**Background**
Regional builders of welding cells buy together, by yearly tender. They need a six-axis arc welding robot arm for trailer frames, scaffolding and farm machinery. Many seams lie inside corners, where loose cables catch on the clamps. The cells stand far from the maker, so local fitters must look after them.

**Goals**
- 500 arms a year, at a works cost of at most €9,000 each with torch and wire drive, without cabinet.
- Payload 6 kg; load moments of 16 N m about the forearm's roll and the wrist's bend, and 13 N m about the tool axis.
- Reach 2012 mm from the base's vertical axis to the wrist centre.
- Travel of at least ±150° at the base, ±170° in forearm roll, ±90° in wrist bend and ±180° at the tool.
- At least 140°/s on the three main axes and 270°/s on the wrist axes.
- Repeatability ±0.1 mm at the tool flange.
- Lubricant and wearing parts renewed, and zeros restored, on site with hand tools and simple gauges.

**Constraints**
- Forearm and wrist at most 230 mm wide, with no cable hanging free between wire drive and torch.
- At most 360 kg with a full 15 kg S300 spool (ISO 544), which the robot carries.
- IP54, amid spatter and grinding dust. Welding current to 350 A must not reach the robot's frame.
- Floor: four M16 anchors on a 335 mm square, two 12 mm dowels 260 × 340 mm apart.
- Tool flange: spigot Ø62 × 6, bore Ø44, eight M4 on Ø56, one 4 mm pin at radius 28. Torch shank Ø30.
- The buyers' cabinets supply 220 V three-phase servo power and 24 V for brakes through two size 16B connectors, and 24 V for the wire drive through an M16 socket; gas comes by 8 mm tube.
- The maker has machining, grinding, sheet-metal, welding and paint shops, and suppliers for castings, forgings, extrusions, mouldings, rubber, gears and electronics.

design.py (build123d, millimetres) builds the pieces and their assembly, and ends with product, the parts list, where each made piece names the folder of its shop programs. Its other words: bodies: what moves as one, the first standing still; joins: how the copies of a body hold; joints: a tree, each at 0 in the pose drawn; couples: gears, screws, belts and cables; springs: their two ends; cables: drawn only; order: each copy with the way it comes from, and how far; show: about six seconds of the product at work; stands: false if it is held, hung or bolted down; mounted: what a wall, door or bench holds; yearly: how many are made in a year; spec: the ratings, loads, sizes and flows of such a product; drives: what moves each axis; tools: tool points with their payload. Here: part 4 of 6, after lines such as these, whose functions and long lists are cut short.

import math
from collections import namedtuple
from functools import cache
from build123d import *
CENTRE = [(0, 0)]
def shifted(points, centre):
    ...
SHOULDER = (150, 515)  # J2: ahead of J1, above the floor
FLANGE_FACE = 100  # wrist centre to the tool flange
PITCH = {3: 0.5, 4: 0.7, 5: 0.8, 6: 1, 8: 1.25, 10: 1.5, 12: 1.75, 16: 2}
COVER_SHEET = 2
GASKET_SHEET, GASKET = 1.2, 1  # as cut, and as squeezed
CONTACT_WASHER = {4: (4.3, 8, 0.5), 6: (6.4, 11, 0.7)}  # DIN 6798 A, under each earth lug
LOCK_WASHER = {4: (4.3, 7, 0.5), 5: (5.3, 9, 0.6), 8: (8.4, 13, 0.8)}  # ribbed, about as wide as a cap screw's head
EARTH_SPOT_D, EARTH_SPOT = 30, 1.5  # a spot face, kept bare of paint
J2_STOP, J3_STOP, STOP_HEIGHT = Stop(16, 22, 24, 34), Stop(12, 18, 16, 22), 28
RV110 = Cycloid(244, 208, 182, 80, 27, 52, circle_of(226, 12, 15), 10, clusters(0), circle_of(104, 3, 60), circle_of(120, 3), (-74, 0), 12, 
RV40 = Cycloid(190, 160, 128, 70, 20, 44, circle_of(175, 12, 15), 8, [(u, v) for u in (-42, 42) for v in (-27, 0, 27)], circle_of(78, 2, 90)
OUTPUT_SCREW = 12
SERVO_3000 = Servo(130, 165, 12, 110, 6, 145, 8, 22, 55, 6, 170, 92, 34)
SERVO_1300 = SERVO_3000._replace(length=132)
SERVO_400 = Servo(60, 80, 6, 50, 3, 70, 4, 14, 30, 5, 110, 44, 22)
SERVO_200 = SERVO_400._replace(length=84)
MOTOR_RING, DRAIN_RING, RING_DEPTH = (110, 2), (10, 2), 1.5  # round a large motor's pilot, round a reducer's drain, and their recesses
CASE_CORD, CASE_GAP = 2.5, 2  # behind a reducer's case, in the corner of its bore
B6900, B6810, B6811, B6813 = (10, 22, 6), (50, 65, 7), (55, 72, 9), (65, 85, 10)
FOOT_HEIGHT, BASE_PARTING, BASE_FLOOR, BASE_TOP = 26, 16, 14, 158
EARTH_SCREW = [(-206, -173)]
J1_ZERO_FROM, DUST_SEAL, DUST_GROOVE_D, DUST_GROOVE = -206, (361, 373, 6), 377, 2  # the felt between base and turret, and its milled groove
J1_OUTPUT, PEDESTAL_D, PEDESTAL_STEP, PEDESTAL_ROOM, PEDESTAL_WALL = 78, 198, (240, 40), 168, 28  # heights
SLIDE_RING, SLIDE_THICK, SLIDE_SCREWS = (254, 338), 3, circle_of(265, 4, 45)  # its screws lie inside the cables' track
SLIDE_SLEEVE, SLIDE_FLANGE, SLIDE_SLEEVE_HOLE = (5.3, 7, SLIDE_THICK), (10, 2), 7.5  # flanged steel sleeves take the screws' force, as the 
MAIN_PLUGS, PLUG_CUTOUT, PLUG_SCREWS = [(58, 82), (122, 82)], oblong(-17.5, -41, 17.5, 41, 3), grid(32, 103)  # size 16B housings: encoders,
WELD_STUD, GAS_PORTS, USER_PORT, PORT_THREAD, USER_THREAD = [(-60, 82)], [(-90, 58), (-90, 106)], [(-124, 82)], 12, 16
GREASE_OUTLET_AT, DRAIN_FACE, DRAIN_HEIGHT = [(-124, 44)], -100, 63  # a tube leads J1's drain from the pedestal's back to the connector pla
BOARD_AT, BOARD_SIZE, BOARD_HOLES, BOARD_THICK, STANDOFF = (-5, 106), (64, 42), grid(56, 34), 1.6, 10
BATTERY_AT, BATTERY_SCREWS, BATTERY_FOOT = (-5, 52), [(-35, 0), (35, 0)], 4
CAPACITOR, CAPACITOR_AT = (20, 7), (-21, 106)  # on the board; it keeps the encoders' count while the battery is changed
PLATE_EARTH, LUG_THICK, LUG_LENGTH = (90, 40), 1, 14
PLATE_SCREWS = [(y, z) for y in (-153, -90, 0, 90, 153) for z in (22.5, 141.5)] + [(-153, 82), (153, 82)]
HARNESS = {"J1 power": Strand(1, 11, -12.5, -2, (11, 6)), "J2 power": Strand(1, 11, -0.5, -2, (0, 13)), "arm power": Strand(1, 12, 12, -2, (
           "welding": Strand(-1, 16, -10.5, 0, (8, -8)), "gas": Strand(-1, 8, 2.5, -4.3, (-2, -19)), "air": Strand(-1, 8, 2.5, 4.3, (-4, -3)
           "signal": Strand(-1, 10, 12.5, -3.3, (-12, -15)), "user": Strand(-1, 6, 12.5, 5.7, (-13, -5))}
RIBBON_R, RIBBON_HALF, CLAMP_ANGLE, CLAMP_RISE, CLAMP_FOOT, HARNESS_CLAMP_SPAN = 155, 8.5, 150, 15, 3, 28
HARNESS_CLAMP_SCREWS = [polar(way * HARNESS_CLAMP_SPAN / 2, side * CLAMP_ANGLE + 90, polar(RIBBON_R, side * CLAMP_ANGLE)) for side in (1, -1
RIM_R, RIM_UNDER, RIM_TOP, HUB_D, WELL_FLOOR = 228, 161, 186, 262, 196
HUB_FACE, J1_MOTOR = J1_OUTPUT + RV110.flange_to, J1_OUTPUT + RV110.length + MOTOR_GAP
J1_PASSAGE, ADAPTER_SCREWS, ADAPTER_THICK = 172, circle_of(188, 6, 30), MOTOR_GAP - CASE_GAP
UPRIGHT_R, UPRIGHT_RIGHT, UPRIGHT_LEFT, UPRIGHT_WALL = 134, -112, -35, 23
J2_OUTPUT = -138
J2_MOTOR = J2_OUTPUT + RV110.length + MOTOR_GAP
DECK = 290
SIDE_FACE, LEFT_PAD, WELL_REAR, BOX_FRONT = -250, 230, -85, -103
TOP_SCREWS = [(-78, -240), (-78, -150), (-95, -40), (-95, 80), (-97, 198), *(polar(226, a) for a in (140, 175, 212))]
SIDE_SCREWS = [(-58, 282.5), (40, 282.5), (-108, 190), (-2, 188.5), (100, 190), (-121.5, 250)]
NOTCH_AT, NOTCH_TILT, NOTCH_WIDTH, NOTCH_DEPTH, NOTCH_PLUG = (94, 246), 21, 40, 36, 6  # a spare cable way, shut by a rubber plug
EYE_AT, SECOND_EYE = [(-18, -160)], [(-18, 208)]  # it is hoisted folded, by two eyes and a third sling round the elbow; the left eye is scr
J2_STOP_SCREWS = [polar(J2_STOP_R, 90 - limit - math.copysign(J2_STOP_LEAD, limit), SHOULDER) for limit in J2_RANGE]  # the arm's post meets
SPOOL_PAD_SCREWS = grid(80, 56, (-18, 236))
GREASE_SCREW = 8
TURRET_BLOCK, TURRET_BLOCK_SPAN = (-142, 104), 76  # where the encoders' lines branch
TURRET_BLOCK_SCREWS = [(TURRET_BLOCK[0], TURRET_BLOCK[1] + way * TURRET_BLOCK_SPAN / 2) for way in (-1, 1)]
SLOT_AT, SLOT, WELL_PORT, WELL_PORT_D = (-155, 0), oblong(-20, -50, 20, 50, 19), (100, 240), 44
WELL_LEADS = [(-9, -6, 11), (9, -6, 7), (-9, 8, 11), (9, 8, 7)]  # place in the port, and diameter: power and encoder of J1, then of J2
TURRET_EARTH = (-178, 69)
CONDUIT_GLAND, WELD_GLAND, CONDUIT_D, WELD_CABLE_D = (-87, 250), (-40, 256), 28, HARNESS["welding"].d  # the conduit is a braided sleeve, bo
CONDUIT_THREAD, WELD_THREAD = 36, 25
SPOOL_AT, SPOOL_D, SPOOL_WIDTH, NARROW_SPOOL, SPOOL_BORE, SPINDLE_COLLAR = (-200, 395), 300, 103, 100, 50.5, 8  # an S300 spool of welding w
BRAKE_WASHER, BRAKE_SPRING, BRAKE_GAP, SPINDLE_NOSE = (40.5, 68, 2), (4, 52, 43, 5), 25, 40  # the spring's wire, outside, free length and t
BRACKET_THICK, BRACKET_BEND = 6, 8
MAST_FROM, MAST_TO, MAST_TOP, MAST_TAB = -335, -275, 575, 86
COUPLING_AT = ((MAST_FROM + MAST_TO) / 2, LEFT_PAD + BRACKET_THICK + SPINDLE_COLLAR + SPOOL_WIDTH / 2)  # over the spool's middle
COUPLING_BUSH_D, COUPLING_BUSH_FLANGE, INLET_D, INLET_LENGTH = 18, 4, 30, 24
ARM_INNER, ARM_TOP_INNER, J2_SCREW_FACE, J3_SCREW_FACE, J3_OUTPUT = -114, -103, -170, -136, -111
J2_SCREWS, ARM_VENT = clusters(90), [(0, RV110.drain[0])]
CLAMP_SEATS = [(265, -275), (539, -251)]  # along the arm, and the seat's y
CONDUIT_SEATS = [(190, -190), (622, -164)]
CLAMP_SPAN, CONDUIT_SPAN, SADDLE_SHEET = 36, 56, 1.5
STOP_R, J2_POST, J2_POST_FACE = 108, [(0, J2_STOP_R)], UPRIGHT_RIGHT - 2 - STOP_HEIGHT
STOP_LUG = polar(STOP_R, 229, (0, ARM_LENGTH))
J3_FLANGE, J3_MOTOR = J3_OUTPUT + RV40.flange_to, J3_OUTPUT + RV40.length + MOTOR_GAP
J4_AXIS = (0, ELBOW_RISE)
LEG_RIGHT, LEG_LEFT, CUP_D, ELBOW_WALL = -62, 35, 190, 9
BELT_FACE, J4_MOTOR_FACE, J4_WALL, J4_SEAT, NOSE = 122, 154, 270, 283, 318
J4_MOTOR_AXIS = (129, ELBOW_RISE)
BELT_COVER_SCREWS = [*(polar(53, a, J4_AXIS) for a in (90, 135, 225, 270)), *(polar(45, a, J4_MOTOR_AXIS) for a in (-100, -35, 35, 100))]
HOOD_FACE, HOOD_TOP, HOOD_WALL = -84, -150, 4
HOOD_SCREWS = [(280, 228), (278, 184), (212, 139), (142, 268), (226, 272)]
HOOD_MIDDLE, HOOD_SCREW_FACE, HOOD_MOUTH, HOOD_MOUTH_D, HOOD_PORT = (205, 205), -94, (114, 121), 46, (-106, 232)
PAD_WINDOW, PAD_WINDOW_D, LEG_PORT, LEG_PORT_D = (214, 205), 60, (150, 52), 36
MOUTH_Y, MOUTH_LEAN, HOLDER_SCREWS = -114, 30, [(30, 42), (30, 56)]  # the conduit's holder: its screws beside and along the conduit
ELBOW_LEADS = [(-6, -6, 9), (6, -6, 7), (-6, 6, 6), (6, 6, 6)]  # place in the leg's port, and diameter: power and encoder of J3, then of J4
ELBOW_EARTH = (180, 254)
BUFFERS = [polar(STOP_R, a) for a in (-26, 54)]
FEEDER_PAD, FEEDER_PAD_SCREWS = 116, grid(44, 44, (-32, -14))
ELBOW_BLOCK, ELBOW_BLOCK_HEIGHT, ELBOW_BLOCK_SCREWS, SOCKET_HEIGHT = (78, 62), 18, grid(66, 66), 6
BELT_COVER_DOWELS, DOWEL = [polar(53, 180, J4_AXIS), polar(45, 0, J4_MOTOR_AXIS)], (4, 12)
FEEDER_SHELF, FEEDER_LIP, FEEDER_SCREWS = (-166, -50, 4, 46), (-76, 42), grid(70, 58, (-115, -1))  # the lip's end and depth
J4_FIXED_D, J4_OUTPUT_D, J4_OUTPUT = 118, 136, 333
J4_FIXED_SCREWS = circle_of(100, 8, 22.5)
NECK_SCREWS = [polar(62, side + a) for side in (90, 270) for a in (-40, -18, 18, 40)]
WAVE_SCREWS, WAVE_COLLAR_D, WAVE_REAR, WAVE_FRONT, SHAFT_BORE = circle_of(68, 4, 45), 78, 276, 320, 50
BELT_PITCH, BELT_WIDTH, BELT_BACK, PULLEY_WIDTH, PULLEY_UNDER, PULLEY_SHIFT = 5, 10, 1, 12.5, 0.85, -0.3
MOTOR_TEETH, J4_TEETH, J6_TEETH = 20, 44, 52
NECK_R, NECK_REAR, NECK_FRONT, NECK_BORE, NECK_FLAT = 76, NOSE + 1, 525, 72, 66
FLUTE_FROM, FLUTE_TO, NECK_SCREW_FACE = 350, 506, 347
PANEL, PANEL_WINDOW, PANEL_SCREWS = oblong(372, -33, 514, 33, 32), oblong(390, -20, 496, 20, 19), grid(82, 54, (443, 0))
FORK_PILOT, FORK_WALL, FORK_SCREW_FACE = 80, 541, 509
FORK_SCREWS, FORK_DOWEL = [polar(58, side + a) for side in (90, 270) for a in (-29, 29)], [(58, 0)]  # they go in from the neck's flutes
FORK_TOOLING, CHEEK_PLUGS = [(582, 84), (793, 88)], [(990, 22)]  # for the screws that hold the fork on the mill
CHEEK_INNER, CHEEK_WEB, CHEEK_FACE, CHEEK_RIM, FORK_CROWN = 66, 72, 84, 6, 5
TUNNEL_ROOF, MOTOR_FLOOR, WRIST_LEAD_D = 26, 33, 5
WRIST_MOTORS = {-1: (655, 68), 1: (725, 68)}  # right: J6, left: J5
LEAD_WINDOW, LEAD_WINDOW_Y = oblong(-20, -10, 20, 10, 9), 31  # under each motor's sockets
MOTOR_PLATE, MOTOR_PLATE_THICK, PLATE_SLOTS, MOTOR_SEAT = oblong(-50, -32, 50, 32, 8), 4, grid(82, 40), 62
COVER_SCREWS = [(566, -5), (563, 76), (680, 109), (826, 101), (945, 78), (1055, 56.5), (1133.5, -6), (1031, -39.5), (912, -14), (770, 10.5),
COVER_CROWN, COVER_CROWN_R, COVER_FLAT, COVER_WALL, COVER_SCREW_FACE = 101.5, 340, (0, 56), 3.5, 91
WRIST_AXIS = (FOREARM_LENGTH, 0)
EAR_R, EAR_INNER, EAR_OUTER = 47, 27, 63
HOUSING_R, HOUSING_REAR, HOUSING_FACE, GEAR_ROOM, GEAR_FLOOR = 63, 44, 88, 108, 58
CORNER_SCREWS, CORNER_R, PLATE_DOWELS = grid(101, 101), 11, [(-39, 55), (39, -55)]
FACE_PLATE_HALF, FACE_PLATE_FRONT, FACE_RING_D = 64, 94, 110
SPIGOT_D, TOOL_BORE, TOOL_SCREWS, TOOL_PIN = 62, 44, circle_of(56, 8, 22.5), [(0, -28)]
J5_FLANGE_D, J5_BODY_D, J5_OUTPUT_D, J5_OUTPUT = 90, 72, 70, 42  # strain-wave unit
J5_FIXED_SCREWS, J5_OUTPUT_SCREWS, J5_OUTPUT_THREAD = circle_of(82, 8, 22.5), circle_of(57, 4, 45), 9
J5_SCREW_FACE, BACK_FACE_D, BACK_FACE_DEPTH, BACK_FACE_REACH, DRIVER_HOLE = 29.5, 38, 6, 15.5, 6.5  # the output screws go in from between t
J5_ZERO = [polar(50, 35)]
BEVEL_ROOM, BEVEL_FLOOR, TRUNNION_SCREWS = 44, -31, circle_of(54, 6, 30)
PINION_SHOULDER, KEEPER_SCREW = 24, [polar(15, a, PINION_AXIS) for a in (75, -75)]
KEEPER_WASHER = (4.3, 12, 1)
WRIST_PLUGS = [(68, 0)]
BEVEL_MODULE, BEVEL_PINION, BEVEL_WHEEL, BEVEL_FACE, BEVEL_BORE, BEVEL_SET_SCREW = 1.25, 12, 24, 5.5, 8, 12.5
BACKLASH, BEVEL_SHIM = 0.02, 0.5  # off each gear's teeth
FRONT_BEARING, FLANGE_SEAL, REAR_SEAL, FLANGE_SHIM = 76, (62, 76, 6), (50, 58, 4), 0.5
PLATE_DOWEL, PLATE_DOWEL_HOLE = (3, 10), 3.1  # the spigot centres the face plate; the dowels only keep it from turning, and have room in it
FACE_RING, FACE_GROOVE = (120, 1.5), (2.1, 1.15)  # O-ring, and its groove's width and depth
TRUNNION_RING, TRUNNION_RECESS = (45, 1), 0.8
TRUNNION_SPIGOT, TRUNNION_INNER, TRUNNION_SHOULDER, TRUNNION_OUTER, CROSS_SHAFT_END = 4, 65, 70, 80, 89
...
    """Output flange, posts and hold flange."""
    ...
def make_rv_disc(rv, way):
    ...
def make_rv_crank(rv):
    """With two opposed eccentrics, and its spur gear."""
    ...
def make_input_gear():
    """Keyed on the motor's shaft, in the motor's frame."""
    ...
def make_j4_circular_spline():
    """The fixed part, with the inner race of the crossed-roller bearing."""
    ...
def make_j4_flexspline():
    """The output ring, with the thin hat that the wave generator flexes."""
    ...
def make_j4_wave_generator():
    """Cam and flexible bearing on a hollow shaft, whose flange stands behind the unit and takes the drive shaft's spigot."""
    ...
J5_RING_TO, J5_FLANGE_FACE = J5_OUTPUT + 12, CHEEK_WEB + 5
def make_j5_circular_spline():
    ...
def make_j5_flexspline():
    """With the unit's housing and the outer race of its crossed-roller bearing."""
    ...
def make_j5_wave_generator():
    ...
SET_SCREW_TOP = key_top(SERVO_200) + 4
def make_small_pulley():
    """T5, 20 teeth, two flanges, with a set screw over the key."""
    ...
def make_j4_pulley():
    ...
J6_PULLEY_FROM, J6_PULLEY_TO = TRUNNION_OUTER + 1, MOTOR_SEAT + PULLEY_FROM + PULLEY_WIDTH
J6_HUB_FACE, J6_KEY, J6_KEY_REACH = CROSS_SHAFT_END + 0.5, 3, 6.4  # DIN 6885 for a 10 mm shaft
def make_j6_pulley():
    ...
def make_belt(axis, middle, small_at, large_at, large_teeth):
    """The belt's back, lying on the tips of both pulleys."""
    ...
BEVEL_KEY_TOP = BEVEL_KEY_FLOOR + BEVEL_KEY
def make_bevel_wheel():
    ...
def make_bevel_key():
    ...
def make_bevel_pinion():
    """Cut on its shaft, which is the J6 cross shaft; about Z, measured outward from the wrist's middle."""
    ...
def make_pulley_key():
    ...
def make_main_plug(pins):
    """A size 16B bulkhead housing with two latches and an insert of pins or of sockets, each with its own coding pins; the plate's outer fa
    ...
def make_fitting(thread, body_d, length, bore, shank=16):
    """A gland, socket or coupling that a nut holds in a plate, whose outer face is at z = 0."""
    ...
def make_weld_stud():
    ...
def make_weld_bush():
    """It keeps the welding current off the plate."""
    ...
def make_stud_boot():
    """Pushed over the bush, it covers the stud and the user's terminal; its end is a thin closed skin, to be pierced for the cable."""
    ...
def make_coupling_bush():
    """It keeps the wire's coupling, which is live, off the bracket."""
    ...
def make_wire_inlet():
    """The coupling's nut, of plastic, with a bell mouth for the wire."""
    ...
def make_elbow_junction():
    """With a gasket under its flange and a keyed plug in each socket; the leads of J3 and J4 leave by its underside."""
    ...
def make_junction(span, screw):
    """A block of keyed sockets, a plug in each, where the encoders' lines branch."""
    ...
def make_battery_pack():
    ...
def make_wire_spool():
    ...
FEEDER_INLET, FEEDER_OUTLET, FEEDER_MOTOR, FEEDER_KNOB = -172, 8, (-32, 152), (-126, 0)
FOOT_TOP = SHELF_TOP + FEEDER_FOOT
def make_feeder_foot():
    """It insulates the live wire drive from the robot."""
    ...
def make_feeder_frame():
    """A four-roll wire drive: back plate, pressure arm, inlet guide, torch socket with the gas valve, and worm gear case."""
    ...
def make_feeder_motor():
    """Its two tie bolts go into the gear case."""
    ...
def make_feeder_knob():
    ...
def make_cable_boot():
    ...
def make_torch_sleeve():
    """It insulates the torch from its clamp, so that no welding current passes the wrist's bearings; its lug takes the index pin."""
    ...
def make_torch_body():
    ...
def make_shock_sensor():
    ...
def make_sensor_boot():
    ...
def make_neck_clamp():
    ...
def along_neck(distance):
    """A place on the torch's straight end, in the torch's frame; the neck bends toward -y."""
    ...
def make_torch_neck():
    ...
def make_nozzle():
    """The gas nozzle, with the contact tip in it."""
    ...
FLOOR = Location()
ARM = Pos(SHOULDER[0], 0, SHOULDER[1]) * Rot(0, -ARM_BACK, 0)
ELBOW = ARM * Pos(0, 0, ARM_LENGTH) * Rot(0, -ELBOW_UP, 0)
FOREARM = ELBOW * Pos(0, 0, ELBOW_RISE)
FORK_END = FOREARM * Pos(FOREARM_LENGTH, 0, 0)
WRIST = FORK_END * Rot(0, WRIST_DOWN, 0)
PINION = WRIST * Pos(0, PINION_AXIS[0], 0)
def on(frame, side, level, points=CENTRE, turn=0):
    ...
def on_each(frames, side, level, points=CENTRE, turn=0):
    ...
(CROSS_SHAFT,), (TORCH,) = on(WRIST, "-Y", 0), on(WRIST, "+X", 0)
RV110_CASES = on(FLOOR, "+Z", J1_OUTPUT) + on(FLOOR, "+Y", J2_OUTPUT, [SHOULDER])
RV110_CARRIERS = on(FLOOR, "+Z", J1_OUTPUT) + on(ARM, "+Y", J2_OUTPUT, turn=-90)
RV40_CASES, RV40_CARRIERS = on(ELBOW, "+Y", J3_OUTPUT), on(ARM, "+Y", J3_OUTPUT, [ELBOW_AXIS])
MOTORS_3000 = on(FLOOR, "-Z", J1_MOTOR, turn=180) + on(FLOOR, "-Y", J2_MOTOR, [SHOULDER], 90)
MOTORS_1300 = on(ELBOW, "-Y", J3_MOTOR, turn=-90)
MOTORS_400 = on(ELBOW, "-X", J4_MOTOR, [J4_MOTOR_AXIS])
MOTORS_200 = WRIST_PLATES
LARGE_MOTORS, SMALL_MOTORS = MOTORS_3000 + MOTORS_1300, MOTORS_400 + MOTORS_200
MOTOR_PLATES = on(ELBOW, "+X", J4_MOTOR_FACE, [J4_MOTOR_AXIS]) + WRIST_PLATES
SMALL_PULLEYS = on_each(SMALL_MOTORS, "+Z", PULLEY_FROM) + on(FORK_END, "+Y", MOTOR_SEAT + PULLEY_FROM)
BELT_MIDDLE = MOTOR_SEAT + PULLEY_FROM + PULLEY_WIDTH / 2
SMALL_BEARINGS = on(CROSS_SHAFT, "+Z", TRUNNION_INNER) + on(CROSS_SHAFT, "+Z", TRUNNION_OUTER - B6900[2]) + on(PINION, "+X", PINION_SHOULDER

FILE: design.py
LARGE_BEARINGS = on(CROSS_SHAFT, "+Z", CHEEK_NOSE - B6813[2]) + on(WRIST, "+X", FRONT_BEARING)
CABLE_SADDLES = [place for z, y in CLAMP_SEATS for place in on(ARM, "-Y", y, [(0, z)])]
CONDUIT_SADDLES = [place for z, y in CONDUIT_SEATS for place in on(ARM, "-Y", y, [(0, z)])]
NECK_PANELS = [FOREARM, FOREARM * Rot(180, 0, 0)]
COLLAR_AT, INSULATOR_AT, NOZZLE_AT = NECK_STRAIGHT, NECK_STRAIGHT + COLLAR_LENGTH, NECK_STRAIGHT + COLLAR_LENGTH + INSULATOR_LENGTH
END_WASHER = (4.3, 16, 1.2)
STOP_POSTS, J2_POSTS = on(ARM, "+Y", ARM_TOP_INNER, [STOP_LUG]) + on(ELBOW, "-Y", J3_FLANGE, BUFFERS), on(ARM, "+Y", J2_POST_FACE, J2_POST)
DRAINS = on(FLOOR, "+Z", J1_OUTPUT, BASE_DRAIN) + on(ARM, "+Y", J2_OUTPUT, ARM_VENT) + on(ARM, "+Y", J3_OUTPUT, ARM_TOP_VENT)
SMALL_EARTHS = on(FLOOR, "+X", PLATE_INNER, [PLATE_EARTH]) + on(ELBOW, "-Y", HOOD_FACE, [ELBOW_EARTH], -90)
LARGE_EARTHS = on(FLOOR, "+Z", FOOT_HEIGHT - EARTH_SPOT, EARTH_SCREW) + on(FLOOR, "+Z", WELL_FLOOR - EARTH_SPOT, [TURRET_EARTH], 180)
SMALL_LUGS, (SITE_EARTH, TURRET_LUG) = on_each(SMALL_EARTHS, "+Z", CONTACT_WASHER[4][2]), on_each(LARGE_EARTHS, "+Z", CONTACT_WASHER[6][2])
EARTH_WASHER = (6.4, 12, 1.6)
HARNESS_CLAMPS = {side: [Rot(0, 0, side * CLAMP_ANGLE) * Pos(RIBBON_R, 0, z) * Rot(over, 0, 0) for z, over in ((BASE_FLOOR + SLIDE_THICK, 0), (RIM_UNDER, 180))] for side in (1, -1)}
HOLDER = ELBOW * Pos(HOOD_MOUTH[0], 0, HOOD_MOUTH[1]) * Rot(0, MOUTH_LEAN, 0)
DOWELS = (on(ELBOW, "-X", BELT_FACE + 7, BELT_COVER_DOWELS) + on(FOREARM, "+X", NECK_FRONT - 7, FORK_DOWEL) + on(WRIST, "-Z", BAR_INNER + BAR_DOWEL_DEPTH, BAR_DOWELS + BLOCK_DOWELS)
          + on(WRIST, "-X", BLOCK_TO + INDEX_LUG, [INDEX_PIN]))
BRAKE_FROM = SPOOL_INNER + SPOOL_WIDTH
(BRAKE_SEAT,) = on(FLOOR, "+Y", BRAKE_FROM + BRAKE_WASHER[2], [SPOOL_AT])
WRIST_GROMMETS = [place for side, (x, _) in WRIST_MOTORS.items() for place in on(FOREARM, "-Z", TUNNEL_ROOF, [(x, -side * LEAD_WINDOW_Y)])]
WRIST_LEADS = [(socket(SERVO_200)[0], 0, WRIST_LEAD_D) for socket in (power_socket, signal_socket)]
GAS_FITTING, USER_SOCKET, WIRE_COUPLING = (PORT_THREAD, 17, 22, 6), (USER_THREAD, 22, 20, 8), (PORT_THREAD, 22, 40, 3, 20)
DRAIN_FITTING, GREASE_OUTLET = (GREASE_SCREW, 13, 18, 5, 8), (PORT_THREAD, 17, 14, GREASE_SCREW)
LARGE_GLAND, SMALL_GLAND = (CONDUIT_THREAD, 44, 40, CONDUIT_D, 11), (WELD_THREAD, 30, 34, WELD_CABLE_D, 11)


def rv_cranks(rv, carriers):
    return on_each(carriers, "+Z", 0, rv.cranks)


def rv_bearings(rv, cases):
    return [place for case in cases for level in rv_levels(rv)[::3] for place in on(case, "+Z", level)]


Screws = namedtuple("Screws", "size places")
SCREWS = {
    "Slide ring screw": Screws("ISO7380 M5x12", on(FLOOR, "+Z", BASE_FLOOR + SLIDE_THICK + SLIDE_FLANGE[1], SLIDE_SCREWS)),
    "Harness clamp screw": Screws("ISO7380 M5x12", on(FLOOR, "+Z", BASE_FLOOR + SLIDE_THICK + CLAMP_FOOT, HARNESS_CLAMP_SCREWS) + on(FLOOR, "-Z", RIM_UNDER - CLAMP_FOOT, HARNESS_CLAMP_SCREWS)),
    "Connector plate screw": Screws("ISO4762 M5x12", on(FLOOR, "-X", PLATE_OUTER, PLATE_SCREWS)),
    "Plug screw": Screws("ISO4762 M4x8", on(FLOOR, "-X", PLATE_OUTER - 4, MAIN_PLUG_SCREWS)),
    "Battery screw": Screws("ISO4762 M4x8", on(FLOOR, "+X", PLATE_INNER + BATTERY_FOOT, shifted(BATTERY_SCREWS, BATTERY_AT))),
    "Board screw": Screws("ISO4762 M3x6", on(FLOOR, "+X", PLATE_OUTER + STANDOFF + BOARD_THICK, STANDOFFS)),
    "Earth screw": Screws("ISO4762 M6x12", on(SITE_EARTH, "+Z", EARTH_WASHER[2])),
    "Small lug screw": Screws("ISO4762 M4x5", on_each(SMALL_LUGS, "+Z", LUG_THICK)),
    "Large lug screw": Screws("ISO4762 M6x10", on(TURRET_LUG, "+Z", LUG_THICK)),
    "J1 carrier screw": Screws("ISO4762 M12x45", on(FLOOR, "-Z", PEDESTAL_UNDER, RV110.output_holes)),
    "J1 case screw": Screws("ISO4762 M10x45", on(RV110_CASES[0], "-Z", RV110.flange_from, RV110.case_holes)),
    "J1 adapter screw": Screws("ISO4762 M8x20", on(FLOOR, "-Z", ADAPTER_SEAT - BONDED_SEAL[2], ADAPTER_SCREWS)),
    "J2 case screw": Screws("ISO4762 M10x45", on(RV110_CASES[1], "-Z", RV110.flange_from, RV110.case_holes)),
    "J2 carrier screw": Screws("ISO4762 M12x50", on(ARM, "-Y", J2_SCREW_FACE, J2_SCREWS)),
    "J3 case screw": Screws("ISO4762 M8x40", on_each(RV40_CASES, "-Z", RV40.flange_from, RV40.case_holes)),
    "J3 carrier screw": Screws("ISO4762 M12x45", on(ARM, "-Y", J3_SCREW_FACE, J3_SCREWS)),
    "Large motor screw": Screws("ISO4762 M8x25", on_each(LARGE_MOTORS, "-Z", -SERVO_3000.flange, motor_holes(SERVO_3000))),
    "Input gear screw": Screws("ISO4762 M6x20", on_each(LARGE_MOTORS, "+Z", SERVO_3000.shaft_length + 6)),
    "Fill plug": Screws("ISO4026 M8x10", on(FLOOR, "+Z", J1_MOTOR, [grease_port()]) + on(FLOOR, "+Y", J2_MOTOR, [grease_port(SHOULDER)]) + on(ELBOW, "+Y", J3_MOTOR, [grease_port()])),
    "Drain plug": Screws("ISO4026 M8x10", on(FLOOR, "-X", PLATE_OUTER - GREASE_OUTLET[2], GREASE_OUTLET_AT) + on(ARM, "-Y", J2_SCREW_FACE, ARM_VENT) + on(ARM, "-Y", J3_SCREW_FACE, ARM_TOP_VENT)),
    "J2 stop screw": Screws("ISO4762 M12x20", on(FLOOR, "-Y", UPRIGHT_RIGHT + 2, J2_STOP_SCREWS)),
    "Top cover screw": Screws("ISO4762 M5x12", on(FLOOR, "+Z", DECK + GASKET + COVER_SHEET, TOP_SCREWS)),
    "Side cover screw": Screws("ISO4762 M5x12", on(FLOOR, "-Y", SIDE_COVER_OUTER, SIDE_SCREWS)),
    "Turret junction screw": Screws("ISO4762 M6x16", on(FLOOR, "+Z", WELL_FLOOR + 4, TURRET_BLOCK_SCREWS)),
    "Spool bracket screw": Screws("ISO4762 M8x20", on(FLOOR, "+Y", LEFT_PAD + BRACKET_THICK, SPOOL_PAD_SCREWS)),
    "Spindle screw": Screws("ISO4762 M8x20", on(FLOOR, "-Y", LEFT_PAD, shifted(SPINDLE_SCREWS, SPOOL_AT))),
    "Spool cap screw": Screws("ISO4762 M10x30", on(FLOOR, "+Y", LEFT_PAD + BRACKET_THICK + SPINDLE_END + SPINDLE_COLLAR, [SPOOL_AT])),
    "Saddle screw": Screws("ISO4762 M5x8", on_each(CABLE_SADDLES, "+Z", SADDLE_SHEET, clamp_screws(0, CLAMP_SPAN)) + on_each(CONDUIT_SADDLES, "+Z", SADDLE_SHEET, clamp_screws(0, CONDUIT_SPAN))),
    "Hood screw": Screws("ISO4762 M5x20", on(ELBOW, "-Y", HOOD_SCREW_FACE, HOOD_SCREWS)),
    "Elbow junction screw": Screws("ISO4762 M4x12", on(ELBOW, "-Y", HOOD_FACE - 4, shifted(ELBOW_BLOCK_SCREWS, PAD_WINDOW))),
    "Conduit holder screw": Screws("ISO4762 M5x12", on(ELBOW, "-Y", HOOD_FACE - 4, HOLDER_HOLES)),
    "J4 unit screw": Screws("ISO4762 M6x25", on(FOREARM, "-X", J4_WALL, J4_FIXED_SCREWS)),
    "Wave generator screw": Screws("ISO4762 M4x12", on(FOREARM, "-X", WAVE_SCREW_FACE, WAVE_SCREWS)),
    "Belt cover screw": Screws("ISO4762 M4x25", on(ELBOW, "-X", BELT_COVER_REAR, BELT_COVER_SCREWS)),
    "Small motor screw": Screws("ISO4762 M4x10", on_each(SMALL_MOTORS, "-Z", -SERVO_400.flange, motor_holes(SERVO_400))),
    "Motor plate screw": Screws("ISO4762 M4x12", on_each(MOTOR_PLATES, "+Z", MOTOR_PLATE_THICK, PLATE_SLOTS)),
    "Pulley set screw": Screws("ISO4026 M4x4", on_each(SMALL_PULLEYS, "+X", SET_SCREW_TOP, [(0, PULLEY_WIDTH / 2)])),
    "Feeder bracket screw": Screws("ISO4762 M6x16", on(ELBOW, "+Z", SHELF_TOP, FEEDER_PAD_SCREWS)),
    "Feeder screw": Screws("ISO4762 M6x16", on(ELBOW, "+Z", FOOT_TOP, FEEDER_SCREWS)),
    "Neck screw": Screws("ISO4762 M5x25", on(FOREARM, "+X", NECK_SCREW_FACE, NECK_SCREWS)),
    "Panel screw": Screws("ISO7380 M4x8", on_each(NECK_PANELS, "+Y", NECK_FLAT + COVER_SHEET, PANEL_SCREWS)),
    "Fork screw": Screws("ISO4762 M8x30", on(FOREARM, "-X", FORK_SCREW_FACE, FORK_SCREWS)),
    "Cheek plug": Screws("ISO4026 M8x6", on(FOREARM, "+Y", CHEEK_WEB, CHEEK_PLUGS) + on(FOREARM, "-Y", -CHEEK_WEB, CHEEK_PLUGS)),
    "J5 unit screw": Screws("ISO4762 M3x10", on(FORK_END, "+Y", J5_FLANGE_FACE, J5_FIXED_SCREWS)),
    "J5 output screw": Screws("ISO7380 M5x20", on(WRIST, "-Y", J5_SCREW_FACE, J5_OUTPUT_SCREWS)),
    "Cover screw": Screws("ISO4762 M4x16", on(FOREARM, "+Y", COVER_SCREW_FACE, COVER_SCREWS) + on(FOREARM, "-Y", -COVER_SCREW_FACE, COVER_SCREWS)),
    "Trunnion screw": Screws("ISO4762 M4x20", on(CROSS_SHAFT, "+Z", TRUNNION_SCREW_FACE, TRUNNION_SCREWS)),
    "Cross shaft screw": Screws("ISO7380 M4x8", on(CROSS_SHAFT, "+Z", J6_HUB_FACE + END_WASHER[2])),
    "Bevel set screw": Screws("ISO4026 M3x3", on(PINION, "-Y", -BEVEL_KEY_TOP - 3, [(BEVEL_SET_SCREW, 0)])),
    "Keeper screw": Screws("ISO4762 M4x6", on(WRIST, "+X", GEAR_FLOOR + KEEPER_WASHER[2], KEEPER_SCREW)),
    "Wrist plug": Screws("ISO4026 M5x6", on(WRIST, "+Z", HOUSING_R - 1, WRIST_PLUGS) + on(WRIST, "-Z", 1 - HOUSING_R, WRIST_PLUGS)),
    "Face plate screw": Screws("ISO7380 M4x12", on(WRIST, "+X", FACE_PLATE_SCREW, CORNER_SCREWS)),
    "Tool screw": Screws("ISO4762 M4x30", on(WRIST, "+X", ADAPTER_SCREW_FACE, TOOL_SCREWS)),
    "Torch bar screw": Screws("ISO4762 M5x16", on(WRIST, "-Z", BAR_INNER - BAR_THICK, BAR_SCREWS + BLOCK_SCREWS)),
    "Pinch screw": Screws("ISO4762 M6x30", on(WRIST, "-Y", PINCH_FACE, PINCH_SCREW)),
}
# These clamp less than their diameter, and so stretch too little to stay tight: each sits on a lock washer
LOCKED = {name: LOCK_WASHER[m] for m, names in ((4, ("Panel screw", "Cross shaft screw", "Face plate screw")), (5, ("Top cover screw", "Side cover screw")),
                                                (8, ("Spool bracket screw", "Spindle screw"))) for name in names}

def screws(name):
    lift = LOCKED[name][2] if name in LOCKED else 0
    return placed(make_screw(SCREWS[name].size), [place * Pos(0, 0, lift) for place in SCREWS[name].places])


def lock_washers(name):
    return placed(make_ring(*LOCKED[name]), SCREWS[name].places)


if __name__ == "__main__":
    assembly = Compound(children=[
        FLOOR * make_base(),  # Base-1
        FLOOR * make_slide_ring(),  # Slide ring-1
        *placed(make_slide_sleeve(), on(FLOOR, "+Z", BASE_FLOOR, SLIDE_SCREWS)),  # Slide ring sleeve
        *placed(make_harness_clamp(1), HARNESS_CLAMPS[1]),  # Left harness clamp
        *placed(make_harness_clamp(-1), HARNESS_CLAMPS[-1]),  # Right harness clamp
        FLOOR * make_j1_buffer(),  # J1 buffer-1
        *placed(make_fitting(*DRAIN_FITTING), on(FLOOR, "-X", DRAIN_FACE, DRAIN_PORT)),  # Drain fitting
        FLOOR * make_plate_gasket(),  # Plate gasket-1
        FLOOR * make_connector_plate(),  # Connector plate-1
        *placed(make_main_plug(False), on(FLOOR, "-X", PLATE_OUTER, MAIN_PLUGS[:1])),  # Signal plug
        *placed(make_main_plug(True), on(FLOOR, "-X", PLATE_OUTER, MAIN_PLUGS[1:])),  # Main plug
        *placed(make_weld_stud(), on(FLOOR, "-X", PLATE_OUTER, WELD_STUD)),  # Weld stud
        *placed(make_weld_bush(), on(FLOOR, "-X", PLATE_OUTER, WELD_STUD)),  # Weld bush
        *placed(make_stud_boot(), on(FLOOR, "-X", PLATE_OUTER, WELD_STUD)),  # Stud boot
        *placed(make_fitting(*GREASE_OUTLET), on(FLOOR, "-X", PLATE_OUTER, GREASE_OUTLET_AT)),  # Grease outlet
        *placed(make_fitting(*GAS_FITTING), on(FLOOR, "-X", PLATE_OUTER, GAS_PORTS)),  # Gas fitting
        *placed(make_fitting(*USER_SOCKET), on(FLOOR, "-X", PLATE_OUTER, USER_PORT)),  # User socket
        *placed(make_thin_nut(PORT_THREAD, 18, 6), on(FLOOR, "+X", PLATE_INNER, GAS_PORTS + GREASE_OUTLET_AT)),  # Fitting nut
        *placed(make_thin_nut(USER_THREAD, 24, 8), on(FLOOR, "+X", PLATE_INNER, USER_PORT)),  # Socket nut
        *placed(make_battery_pack(), on(FLOOR, "+X", PLATE_INNER, [BATTERY_AT])),  # Battery pack
        *placed(make_ring(3, STANDOFF_D, STANDOFF), on(FLOOR, "+X", PLATE_OUTER, STANDOFFS)),  # Standoff
        *placed(make_battery_board(), on(FLOOR, "+X", PLATE_OUTER + STANDOFF, [BOARD_AT])),  # Battery board
        *placed(make_rod(*CAPACITOR), on(FLOOR, "+X", PLATE_OUTER + STANDOFF + BOARD_THICK, [CAPACITOR_AT])),  # Backup capacitor
        *placed(make_ring(*CONTACT_WASHER[4]), SMALL_EARTHS),  # Small contact washer
        *placed(make_ring(*CONTACT_WASHER[6]), LARGE_EARTHS),  # Large contact washer
        SITE_EARTH * make_ring(*EARTH_WASHER),  # Earth washer-1
        *placed(make_earth_lug(4), SMALL_LUGS),  # Small earth lug
        TURRET_LUG * make_earth_lug(6),  # Large earth lug-1
        FLOOR * make_turret(),  # Turret-1
        *placed(make_ring(*DUST_SEAL), on(FLOOR, "-Z", RIM_UNDER + DUST_GROOVE)),  # Dust seal
        *placed(make_grommet(corner_wheels(SLOT), WELL_FLOOR - RIM_UNDER, [(*strand.slot, strand.d) for strand in HARNESS.values()]), on(FLOOR, "+Z", WELL_FLOOR, [SLOT_AT])),  # Slot grommet
        *placed(make_notch_plug(), on(FLOOR, "-Y", SIDE_FACE + NOTCH_DEPTH, [NOTCH_AT], NOTCH_TILT)),  # Notch plug
        FLOOR * make_top_gasket(),  # Top gasket-1
        FLOOR * make_side_gasket(),  # Side gasket-1
        FLOOR * make_j1_adapter(),  # J1 adapter-1
        *placed(make_ring(*BONDED_SEAL), on(FLOOR, "-Z", ADAPTER_SEAT, ADAPTER_SCREWS)),  # Bonded seal
        *placed(make_grommet(round_port(WELL_PORT_D), WELL_REAR - BOX_FRONT, WELL_LEADS), on(FLOOR, "+X", WELL_REAR, [WELL_PORT])),  # Well grommet
        FLOOR * make_top_cover(),  # Top cover-1
        FLOOR * make_side_cover(),  # Side cover-1
        *placed(make_fitting(*LARGE_GLAND), on(FLOOR, "-Y", SIDE_COVER_OUTER, [CONDUIT_GLAND])),  # Large gland
        *placed(make_fitting(*SMALL_GLAND), on(FLOOR, "-Y", SIDE_COVER_OUTER, [WELD_GLAND])),  # Small gland
        *placed(make_thin_nut(CONDUIT_THREAD, 42, 6), on(FLOOR, "+Y", SIDE_COVER_INNER, [CONDUIT_GLAND])),  # Large gland nut
        *placed(make_thin_nut(WELD_THREAD, 30, 6), on(FLOOR, "+Y", SIDE_COVER_INNER, [WELD_GLAND]) + on(FLOOR, "+X", PLATE_INNER, WELD_STUD)),  # Small gland nut
        *placed(make_eye_bolt(), on(FLOOR, "+Z", DECK - 1, EYE_AT)),  # Eye bolt
        *placed(make_junction(TURRET_BLOCK_SPAN, 6), on(FLOOR, "+Z", WELL_FLOOR, [TURRET_BLOCK], 90)),  # Turret junction
        FLOOR * make_spool_bracket(),  # Spool bracket-1
        *placed(make_spool_spindle(), on(FLOOR, "+Y", LEFT_PAD + BRACKET_THICK, [SPOOL_AT], 180)),  # Spool spindle
        *placed(make_wire_spool(), on(FLOOR, "+Y", SPOOL_INNER, [SPOOL_AT])),  # Wire spool
        *placed(make_ring(*BRAKE_WASHER), on(FLOOR, "+Y", BRAKE_FROM, [SPOOL_AT])),  # Brake washer
        BRAKE_SEAT * make_brake_spring(),  # Brake spring-1
        *placed(make_spool_cap(), on(FLOOR, "+Y", LEFT_PAD + BRACKET_THICK + SPINDLE_END, [SPOOL_AT])),  # Spool cap
        *placed(make_coupling_bush(), on(FLOOR, "+Z", MAST_TOP, [COUPLING_AT])),  # Coupling bush
        *placed(make_fitting(*WIRE_COUPLING), on(FLOOR, "+Z", MAST_TOP + COUPLING_BUSH_FLANGE, [COUPLING_AT])),  # Wire coupling
        *placed(make_wire_inlet(), on(FLOOR, "-Z", MAST_TOP - BRACKET_THICK, [COUPLING_AT])),  # Wire inlet
        *placed(make_rv_case(RV110), RV110_CASES),  # RV110 case
        *placed(make_rv_carrier(RV110), RV110_CARRIERS),  # RV110 carrier
        *placed(make_rv_crank(RV110), rv_cranks(RV110, RV110_CARRIERS)),  # RV110 crank
        *placed(make_rv_disc(RV110, 1), on_each(RV110_CARRIERS, "+Z", rv_levels(RV110)[1])),  # RV110 first disc
        *placed(make_rv_disc(RV110, -1), on_each(RV110_CARRIERS, "+Z", rv_levels(RV110)[2])),  # RV110 second disc
        *placed(make_ring(*rv_race(RV110), RV110.bearing), rv_bearings(RV110, RV110_CASES)),  # RV110 main bearing
        *placed(make_shaft_seal(RV110.output_d, rv_race(RV110)[1], 6), on_each(RV110_CASES, "+Z", RV110.nose + 1)),  # RV110 seal
        *placed(make_input_gear(), MOTORS_3000),  # RV110 input gear
        *placed(make_rv_case(RV40), RV40_CASES),  # RV40 case
        *placed(make_rv_carrier(RV40), RV40_CARRIERS),  # RV40 carrier
        *placed(make_rv_crank(RV40), rv_cranks(RV40, RV40_CARRIERS)),  # RV40 crank
        *placed(make_rv_disc(RV40, 1), on_each(RV40_CARRIERS, "+Z", rv_levels(RV40)[1])),  # RV40 first disc
        *placed(make_rv_disc(RV40, -1), on_each(RV40_CARRIERS, "+Z", rv_levels(RV40)[2])),  # RV40 second disc
        *placed(make_ring(*rv_race(RV40), RV40.bearing), rv_bearings(RV40, RV40_CASES)),  # RV40 main bearing
        *placed(make_shaft_seal(RV40.output_d, rv_race(RV40)[1], 6), on_each(RV40_CASES, "+Z", RV40.nose + 1)),  # RV40 seal
        *placed(make_input_gear(), MOTORS_1300),  # RV40 input gear
        *placed(make_stator(SERVO_3000), MOTORS_3000),  # Servo 3000 stator
        *placed(make_rotor(SERVO_3000), MOTORS_3000),  # Servo 3000 rotor
        *placed(make_brake(SERVO_3000), MOTORS_3000),  # Servo 3000 brake
        *placed(make_encoder(SERVO_3000), MOTORS_3000),  # Servo 3000 encoder
        *placed(make_stator(SERVO_1300), MOTORS_1300),  # Servo 1300 stator
        *placed(make_rotor(SERVO_1300), MOTORS_1300),  # Servo 1300 rotor
        *placed(make_brake(SERVO_1300), MOTORS_1300),  # Servo 1300 brake
        *placed(make_encoder(SERVO_1300), MOTORS_1300),  # Servo 1300 encoder
        *placed(make_stator(SERVO_400), MOTORS_400),  # Servo 400 stator
        *placed(make_rotor(SERVO_400), MOTORS_400),  # Servo 400 rotor
        *placed(make_brake(SERVO_400), MOTORS_400),  # Servo 400 brake
        *placed(make_encoder(SERVO_400), MOTORS_400),  # Servo 400 encoder
        *placed(make_stator(SERVO_200), MOTORS_200),  # Servo 200 stator
        *placed(make_rotor(SERVO_200), MOTORS_200),  # Servo 200 rotor
        *placed(make_brake(SERVO_200), MOTORS_200),  # Servo 200 brake
        *placed(make_encoder(SERVO_200), MOTORS_200),  # Servo 200 encoder
        *placed(make_o_ring(*MOTOR_RING), on_each(LARGE_MOTORS, "+Z", RING_DEPTH / 2)),  # Motor O-ring
        *placed(make_o_ring(*case_ring(RV110)), on_each(RV110_CASES, "+Z", RV110.length + CASE_GAP / 2)),  # Large case O-ring
        *placed(make_o_ring(*case_ring(RV40)), on_each(RV40_CASES, "+Z", RV40.length + CASE_GAP / 2)),  # Small case O-ring
        *placed(make_o_ring(*DRAIN_RING), on_each(DRAINS, "+Z", -RING_DEPTH / 2)),  # Drain O-ring
        *placed(make_motor_plate(), MOTOR_PLATES),  # Motor plate
        *placed(make_small_pulley(), SMALL_PULLEYS),  # Small pulley
        ARM * make_lower_arm(),  # Lower arm-1
        *placed(make_saddle(WELD_CABLE_D, CLAMP_SPAN), CABLE_SADDLES),  # Cable saddle
        *placed(make_saddle(CONDUIT_D, CONDUIT_SPAN), CONDUIT_SADDLES),  # Conduit saddle
        *placed(make_stop_post(J3_STOP), STOP_POSTS),  # Stop post
        *placed(make_stop_sleeve(J3_STOP), STOP_POSTS),  # Stop sleeve
        *placed(make_stop_post(J2_STOP), J2_POSTS),  # J2 stop post
        *placed(make_stop_sleeve(J2_STOP), J2_POSTS),  # J2 stop sleeve
        ELBOW * make_elbow_housing(),  # Elbow housing-1
        ELBOW * make_elbow_hood(),  # Elbow hood-1
        *placed(make_elbow_junction(), on(ELBOW, "-Y", HOOD_FACE, [PAD_WINDOW])),  # Elbow junction
        HOLDER * make_conduit_holder(),  # Conduit holder-1
        *placed(make_rod(*DOWEL), DOWELS),  # Dowel
        *placed(make_grommet(round_port(LEG_PORT_D), ELBOW_WALL, ELBOW_LEADS), on(ELBOW, "+Y", LEG_LEFT, [LEG_PORT])),  # Elbow grommet
        ELBOW * make_belt_cover(),  # Belt cover-1
        ELBOW * make_belt("X", J4_PULLEY_TO - PULLEY_WIDTH / 2, J4_MOTOR_AXIS, J4_AXIS, J4_TEETH),  # J4 belt-1
        FOREARM * make_j4_drive_shaft(),  # J4 drive shaft-1
        FOREARM * make_j4_pulley(),  # J4 pulley-1
        *placed(make_ring(J4_PULLEY_BORE + 0.2, 60, J4_PULLEY_FROM - BELT_FACE), on(FOREARM, "+X", BELT_FACE)),  # Distance ring
        *placed(make_inner_ring(B6811), on(FOREARM, "+X", J4_BEARING)),  # Bearing 6811 inner
        *placed(make_outer_ring(B6811), on(FOREARM, "+X", J4_BEARING)),  # Bearing 6811 outer
        FOREARM * make_j4_circular_spline(),  # J4 circular spline-1
        FOREARM * make_j4_flexspline(),  # J4 flexspline-1
        FOREARM * make_j4_wave_generator(),  # J4 wave generator-1
        ELBOW * make_feeder_bracket(),  # Feeder bracket-1
        ELBOW * make_feeder_foot(),  # Feeder foot-1
        ELBOW * make_feeder_frame(),  # Feeder frame-1
        *placed(make_feeder_motor(), on(ELBOW, "+X", 0, [FEEDER_MOTOR])),  # Feeder motor
        *placed(make_feeder_knob(), on(ELBOW, "+Z", 0, [FEEDER_KNOB])),  # Feeder knob
        FOREARM * make_neck(),  # Neck-1
        FOREARM * make_cable_sleeve(),  # Cable sleeve-1
        *placed(make_neck_panel(), NECK_PANELS),  # Neck panel
        FOREARM * make_fork(),  # Fork-1
        *placed(make_grommet(corner_wheels(LEAD_WINDOW), MOTOR_FLOOR - TUNNEL_ROOF, WRIST_LEADS), WRIST_GROMMETS),  # Fork grommet
        *placed(make_zero_plug(), on(FORK_END, "+Y", CHEEK_NOSE, J5_ZERO)),  # Zero plug
        *placed(make_cover_gasket(), [FOREARM, FOREARM * Pos(0, -CHEEK_FACE - COVER_FACE, 0)]),  # Cover gasket
        FOREARM * make_left_cover(),  # Left cover-1
        FOREARM * make_right_cover(),  # Right cover-1
        FOREARM * make_belt("Y", BELT_MIDDLE, WRIST_MOTORS[1], WRIST_AXIS, MOTOR_TEETH),  # J5 belt-1
        FOREARM * make_belt("Y", -BELT_MIDDLE, WRIST_MOTORS[-1], WRIST_AXIS, J6_TEETH),  # J6 belt-1
        FORK_END * make_j5_flexspline(),  # J5 flexspline-1
        FORK_END * make_j5_wave_generator(),  # J5 wave generator-1
        WRIST * make_j5_circular_spline(),  # J5 circular spline-1
        WRIST * make_wrist_body(),  # Wrist body-1
        *placed(make_ear_cap(), on(WRIST, "+Y", J5_SCREW_FACE)),  # Ear cap
        CROSS_SHAFT * make_trunnion(),  # Trunnion-1
        *placed(make_o_ring(*TRUNNION_RING), on(CROSS_SHAFT, "+Z", EAR_OUTER - TRUNNION_RECESS / 2)),  # Trunnion O-ring
        CROSS_SHAFT * make_bevel_pinion(),  # Bevel pinion-1
        *placed(make_ring(B6900[0] + 0.1, 13, BEVEL_SHIM), on(CROSS_SHAFT, "+Z", TRUNNION_INNER - BEVEL_SHIM)),  # Pinion shim
        *placed(make_ring(B6900[0] + 0.1, 13, TRUNNION_WEB[1] - TRUNNION_WEB[0]), on(CROSS_SHAFT, "+Z", TRUNNION_WEB[0])),  # Inner spacer
        *placed(make_ring(B6900[0], 13, J6_PULLEY_FROM - TRUNNION_OUTER), on(CROSS_SHAFT, "+Z", TRUNNION_OUTER)),  # Shim
        CROSS_SHAFT * make_pulley_key(),  # Pulley key-1
        CROSS_SHAFT * make_j6_pulley(),  # J6 pulley-1
        *placed(make_ring(*END_WASHER), on(CROSS_SHAFT, "+Z", J6_HUB_FACE)),  # End washer
        PINION * make_pinion_shaft(),  # Pinion shaft-1
        PINION * make_bevel_key(),  # Bevel key-1
        *placed(make_bevel_wheel(), on(PINION, "+X", 0)),  # Bevel wheel
        *placed(make_ring(BEVEL_BORE + 0.1, 13, BEVEL_SHIM), on(PINION, "+X", PINION_SHOULDER - BEVEL_SHIM)),  # Wheel shim
        *placed(make_bearing_spacer(), on(PINION, "+X", PINION_SHOULDER + B6900[2])),  # Bearing spacer
        *placed(make_ring(*KEEPER_WASHER), on(WRIST, "+X", GEAR_FLOOR, KEEPER_SCREW)),  # Keeper washer
        *placed(make_inner_ring(B6900), SMALL_BEARINGS),  # Bearing 6900 inner
        *placed(make_outer_ring(B6900), SMALL_BEARINGS),  # Bearing 6900 outer
        *placed(make_inner_ring(B6813), LARGE_BEARINGS),  # Bearing 6813 inner
        *placed(make_outer_ring(B6813), LARGE_BEARINGS),  # Bearing 6813 outer
        *placed(make_inner_ring(B6810), on(WRIST, "+X", REAR_BEARING)),  # Bearing 6810 inner
        *placed(make_outer_ring(B6810), on(WRIST, "+X", REAR_BEARING)),  # Bearing 6810 outer
        *placed(make_ring(B6813[1] - 6, B6813[1] - 0.2, FLANGE_SHIM), on(WRIST, "-X", SHIM_SEAT)),  # Flange shim
        *placed(make_shaft_seal(*REAR_SEAL), on(WRIST, "+X", REAR_SEAL_SEAT)),  # Rear seal
        WRIST * make_tool_flange(),  # Tool flange-1
        WRIST * make_face_plate(),  # Face plate-1
        *placed(make_rod(*PLATE_DOWEL), on(WRIST, "+X", HOUSING_FACE - 6, PLATE_DOWELS)),  # Plate dowel
        *placed(make_o_ring(*FACE_RING), on(WRIST, "+X", HOUSING_FACE + FACE_GROOVE[1] / 2)),  # Face O-ring
        *placed(make_shaft_seal(*FLANGE_SEAL), on(WRIST, "+X", FACE_PLATE_FRONT - FLANGE_SEAL[2])),  # Flange seal
        *placed(make_rod(4, 10), on(WRIST, "+X", FLANGE_FACE - 5.5, TOOL_PIN)),  # Tool pin
        WRIST * make_torch_adapter(),  # Torch adapter-1
        WRIST * make_torch_bar(),  # Torch bar-1
        WRIST * make_torch_clamp(),  # Torch clamp-1
        TORCH * make_cable_boot(),  # Cable boot-1
        TORCH * make_torch_body(),  # Torch body-1
        TORCH * make_torch_sleeve(),  # Torch sleeve-1
        TORCH * make_shock_sensor(),  # Shock sensor-1
        TORCH * make_sensor_boot(),  # Sensor boot-1
        TORCH * make_neck_clamp(),  # Torch neck clamp-1
        TORCH * make_torch_neck(),  # Torch neck-1
        TORCH * along_neck(COLLAR_AT) * make_rod(NOZZLE_D, COLLAR_LENGTH),  # Torch collar-1
        TORCH * along_neck(INSULATOR_AT) * make_rod(NOZZLE_D - 1, INSULATOR_LENGTH),  # Torch insulator-1
        TORCH * along_neck(NOZZLE_AT) * make_nozzle(),  # Nozzle-1
        *lock_washers("Top cover screw"),  # Top cover lock washer
        *lock_washers("Side cover screw"),  # Side cover lock washer
        *lock_washers("Spool bracket screw"),  # Spool bracket lock washer
        *lock_washers("Spindle screw"),  # Spindle lock washer
        *lock_washers("Panel screw"),  # Panel lock washer
        *lock_washers("Cross shaft screw"),  # Cross shaft lock washer
        *lock_washers("Face plate screw"),  # Face plate lock washer
        *screws("Slide ring screw"),  # Slide ring screw
        *screws("Harness clamp screw"),  # Harness clamp screw
        *screws("Connector plate screw"),  # Connector plate screw
        *screws("Plug screw"),  # Plug screw
        *screws("Battery screw"),  # Battery screw
        *screws("Board screw"),  # Board screw
        *screws("Earth screw"),  # Earth screw
        *screws("Small lug screw"),  # Small lug screw
        *screws("Large lug screw"),  # Large lug screw
        *screws("J1 carrier screw"),  # J1 carrier screw
        *screws("J1 case screw"),  # J1 case screw
        *screws("J1 adapter screw"),  # J1 adapter screw
        *screws("J2 case screw"),  # J2 case screw
        *screws("J2 carrier screw"),  # J2 carrier screw
        *screws("J3 case screw"),  # J3 case screw
        *screws("J3 carrier screw"),  # J3 carrier screw
        *screws("Large motor screw"),  # Large motor screw
        *screws("Input gear screw"),  # Input gear screw
        *screws("Fill plug"),  # Fill plug
        *screws("Drain plug"),  # Drain plug

        *screws("J2 stop screw"),  # J2 stop screw
        *screws("Top cover screw"),  # Top cover screw
        *screws("Side cover screw"),  # Side cover screw
        *screws("Turret junction screw"),  # Turret junction screw
        *screws("Spool bracket screw"),  # Spool bracket screw
        *screws("Spindle screw"),  # Spindle screw
        *screws("Spool cap screw"),  # Spool cap screw
        *screws("Saddle screw"),  # Saddle screw
        *screws("Hood screw"),  # Hood screw
        *screws("Elbow junction screw"),  # Elbow junction screw
        *screws("Conduit holder screw"),  # Conduit holder screw
        *screws("J4 unit screw"),  # J4 unit screw
        *screws("Wave generator screw"),  # Wave generator screw
        *screws("Belt cover screw"),  # Belt cover screw
        *screws("Small motor screw"),  # Small motor screw
        *screws("Motor plate screw"),  # Motor plate screw
        *screws("Pulley set screw"),  # Pulley set screw
        *screws("Feeder bracket screw"),  # Feeder bracket screw
        *screws("Feeder screw"),  # Feeder screw
        *screws("Neck screw"),  # Neck screw
        *screws("Panel screw"),  # Panel screw
        *screws("Fork screw"),  # Fork screw
        *screws("Cheek plug"),  # Cheek plug
        *screws("J5 unit screw"),  # J5 unit screw
        *screws("J5 output screw"),  # J5 output screw
        *screws("Cover screw"),  # Cover screw
        *screws("Trunnion screw"),  # Trunnion screw
        *screws("Cross shaft screw"),  # Cross shaft screw
        *screws("Bevel set screw"),  # Bevel set screw
        *screws("Keeper screw"),  # Keeper screw
        *screws("Wrist plug"),  # Wrist plug
        *screws("Face plate screw"),  # Face plate screw
        *screws("Tool screw"),  # Tool screw
        *screws("Torch bar screw"),  # Torch bar screw
        *screws("Pinch screw"),  # Pinch screw
    ])


# ================================================================ The product
FRAME = {"base": FLOOR, "turret": FLOOR, "lower arm": ARM, "elbow": ELBOW, "forearm": FOREARM, "wrist": WRIST, "flange": WRIST}
BLUE, DARK, BLACK, WHITE = "#1f62c8 paint", "#2b2d31 paint", "black plastic", "white plastic"
STEEL_DENSITY = 0.00785  # grams in a cubic millimetre


def spot(frame, at=(0, 0, 0)):
    return [round(value, 3) for value in (frame * Pos(*at)).position]


def heading(frame, direction):
    """A side such as "+X", or a vector, of a link's frame, as the floor sees it."""
    local = way(direction) if isinstance(direction, str) else Vector(direction).normalized()
    return [round(value, 6) for value in (frame * Pos(local)).position - frame.position]


def copies(name, first=1, last=0):
    return [f"{name}-{number}" for number in range(first, max(first, last) + 1)]


def ones(*names):
    return [f"{name}-1" for name in names]


def washer_of(name):
    return name.replace("screw", "lock washer")


def screw_set(*names):
    """With their lock washers, where they have them."""
    return [copy for name in names for piece in [name] + [washer_of(name)] * (name in LOCKED) for copy in copies(piece, 1, len(SCREWS[name].places))]


def nth_set(name, n, size):
    return copies(name, size * (n - 1) + 1, size * n)


def rv_fixed(size, n=1):
    return copies(f"{size} case", n) + copies(f"{size} seal", n) + nth_set(f"{size} main bearing", n, 2)


def rv_turning(size, cranks, n=1):
    return copies(f"{size} carrier", n) + copies(f"{size} first disc", n) + copies(f"{size} second disc", n) + nth_set(f"{size} crank", n, cranks)


def servo_fixed(watts, n=1):
    return [f"Servo {watts} {part}-{n}" for part in ("stator", "brake", "encoder")]


def servo(watts, n=1):
    return servo_fixed(watts, n) + copies(f"Servo {watts} rotor", n)


def bearing(number, n=1):
    return [f"Bearing {number} {ring}-{n}" for ring in ("inner", "outer")]


def made(name, material, finish, **more):
    return {name: {"folder": name.lower().replace(" ", "_"), "material": material, "finish": finish, **more}}


def bought(name, what, material, finish, grams, threads=(), **more):
    return {name: {"bought": what, "material": material, "finish": finish, "grams": grams, **({"threads": list(threads)} if threads else {}), **more}}


def thread(male, m, axis, start, end, points=CENTRE, pitch=0):
    return [{"male": male, "d": m, "pitch": pitch or PITCH[m], "from": list(point(axis, start, at)), "to": list(point(axis, end, at))} for at in points]


def rv_pieces(size, rv, what, grams):
    parts = ("case", "carrier", "crank", "first disc", "second disc", "main bearing", "seal", "input gear")
    looks = {"case": "blackened steel", "seal": "black rubber"}
    pieces = {}
    for part, mass in zip(parts, grams):
        threads = thread(False, OUTPUT_SCREW, "Z", 0, 22, rv.output_holes) if part == "carrier" else ()
        pieces |= bought(f"{size} {part}", what, "rubber NBR" if part == "seal" else "bearing steel 100Cr6", looks.get(part, "steel"), mass, threads)
    return pieces


def servo_pieces(watts, motor, what, grams):
    end = thread(False, 6, "Z", motor.shaft_length, motor.shaft_length - 18) if motor.frame > 100 else ()
    return (bought(f"Servo {watts} stator", what, "aluminium 6063-T6", "black paint", grams[0]) | bought(f"Servo {watts} rotor", what, "steel C45", "steel", grams[1], end)
            | bought(f"Servo {watts} brake", what, "steel C45", "zinc steel", grams[2]) | bought(f"Servo {watts} encoder", what, "PBT-GF30", BLACK, grams[3]))


def bearing_pieces(number, sizes, grams):
    what = "BEARING 6900" if number == 6900 else f"sealed ball bearing {number}-2RS, {sizes[0]} x {sizes[1]} x {sizes[2]}"
    return (bought(f"Bearing {number} inner", what, "bearing steel 100Cr6", "steel", round(0.35 * grams))
            | bought(f"Bearing {number} outer", what, "bearing steel 100Cr6", "steel", round(0.65 * grams)))


def lock_washer_piece(screw, bore, outside, thick):
    grams = round(STEEL_DENSITY * math.pi / 4 * (outside ** 2 - bore ** 2) * thick, 1)
    return bought(washer_of(screw), f"ribbed lock washer {bore} x {outside} x {thick}", "spring steel", "blackened steel", grams)


def fitting_thread(fitting, pitch=0):
    return thread(True, fitting[0], "Z", 0, -(fitting[4:] or (16,))[0], pitch=pitch)


J4_UNIT, J5_UNIT = "sealed large-bore strain wave reducer, size 32, ratio 50, with crossed-roller bearing and flanged input", "sealed strain wave reducer, size 17, ratio 80, with crossed-roller bearing and input shaft"
BEVELS = f"bevel gear set to order, module {BEVEL_MODULE}, {BEVEL_PINION} and {BEVEL_WHEEL} teeth, case-hardened and lapped"
FEEDER, TORCH_UNIT = "four-roll wire feeder 24 V 80 W with gas valve and insulating foot", "robot MIG torch 350 A with shock sensor and insulated shank"
WELD_PORT, STOP, LARGE_STOP = "insulated welding feed-through 400 A", "stop post M12 with urethane sleeve 22 x 23", "stop post M16 with urethane sleeve 34 x 23"
WIRE_MOUNT = "insulating mount for a wire conduit's coupling, with inlet guide"
PIECES = (
    made("Base", "cast iron", BLUE) | made("Turret", "ductile iron", BLUE) | made("Lower arm", "ductile iron", BLUE)
    | made("Elbow housing", "aluminium A356", BLUE) | made("Elbow hood", "aluminium A356", BLUE) | made("Neck", "aluminium A356", BLUE) | made("Fork", "aluminium A356", BLUE)
    | made("Left cover", "aluminium A356", BLUE) | made("Right cover", "aluminium A356", BLUE) | made("Wrist body", "aluminium A356", BLUE)
    | made("Slide ring", "acetal (POM)", BLACK) | made("Plate gasket", "rubber NBR", "black rubber") | made("Cover gasket", "rubber NBR", "black rubber")
    | made("Connector plate", "mild steel S235", DARK) | made("Top cover", "steel DC01", "#4a4d52 paint") | made("Side cover", "steel DC01", DARK) | made("Neck panel", "steel DC01", DARK)
    | made("Battery board", "FR4", "green plastic") | made("J1 adapter", "aluminium 6061-T6", "aluminium") | made("Motor plate", "mild steel S235", "zinc steel")
    | made("Spool bracket", "structural steel S355", DARK) | made("Spool spindle", "aluminium 6061-T6", "aluminium") | made("Spool cap", "aluminium 6061-T6", "aluminium")
    | made("Feeder bracket", "mild steel S235", "zinc steel")
    | made("Belt cover", "aluminium 6061-T6", BLUE) | made("J4 drive shaft", "aluminium 7075-T6", "aluminium") | made("Cable sleeve", "acetal (POM)", BLACK)
    | made("Trunnion", "alloy steel 42CrMo4", "blackened steel") | made("Pinion shaft", "case-hardening steel 16MnCr5", "steel")
    | made("Bearing spacer", "free-cutting steel 11SMnPb30", "steel") | made("Tool flange", "alloy steel 42CrMo4", "steel") | made("Face plate", "aluminium 6061-T6", "aluminium")
    | made("Torch adapter", "aluminium 6061-T6", "aluminium") | made("Torch bar", "aluminium 6061-T6", "aluminium") | made("Torch clamp", "aluminium 6061-T6", "aluminium")
    | made("Top gasket", "rubber NBR", "black rubber") | made("Side gasket", "rubber NBR", "black rubber")
    | made("Notch plug", "rubber NBR", "black rubber") | made("J1 buffer", "rubber NBR", "black rubber")
    | rv_pieces("RV110", RV110, "cycloidal reducer, RV size 110, ratio 161, 1078 N m", (6200, 5300, 420, 1250, 1250, 920, 30, 270))
    | rv_pieces("RV40", RV40, "cycloidal reducer, RV size 40, ratio 153, 412 N m", (3700, 2700, 240, 600, 600, 460, 30, 270))
    | servo_pieces(3000, SERVO_3000, "AC servo motor 220 V 3 kW, 9.5 N m, to 5000 rpm, IP65, 24 V brake, absolute encoder", (6500, 2700, 1500, 300))
    | servo_pieces(1300, SERVO_1300, "AC servo motor 220 V 1.3 kW, 4.1 N m, to 5000 rpm, IP65, 24 V brake, absolute encoder", (4300, 1800, 1100, 300))
    | servo_pieces(400, SERVO_400, "AC servo motor 220 V 400 W, 1.27 N m, to 6000 rpm, IP65, 24 V brake, absolute encoder", (850, 380, 310, 60))
    | servo_pieces(200, SERVO_200, "AC servo motor 220 V 200 W, 0.64 N m, to 6000 rpm, IP65, 24 V brake, absolute encoder, with flying leads and plugs", (540, 260, 240, 60))
    | bought("J4 circular spline", J4_UNIT, "alloy steel 42CrMo4", "steel", 1250, thread(False, 6, "X", J4_SEAT, J4_SEAT + 15, J4_FIXED_SCREWS))
    | bought("J4 flexspline", J4_UNIT, "alloy steel 42CrMo4", "steel", 800, thread(False, 5, "X", J4_OUTPUT, J4_OUTPUT - 14, NECK_SCREWS))
    | bought("J4 wave generator", J4_UNIT, "bearing steel 100Cr6", "steel", 450, thread(False, 4, "X", WAVE_REAR, J4_SEAT + 2, WAVE_SCREWS))
    | bought("J5 circular spline", J5_UNIT, "alloy steel 42CrMo4", "steel", 210, thread(False, 5, "Y", J5_OUTPUT, J5_OUTPUT + J5_OUTPUT_THREAD, J5_OUTPUT_SCREWS))
    | bought("J5 flexspline", J5_UNIT, "alloy steel 42CrMo4", "steel", 350) | bought("J5 wave generator", J5_UNIT, "bearing steel 100Cr6", "steel", 140)
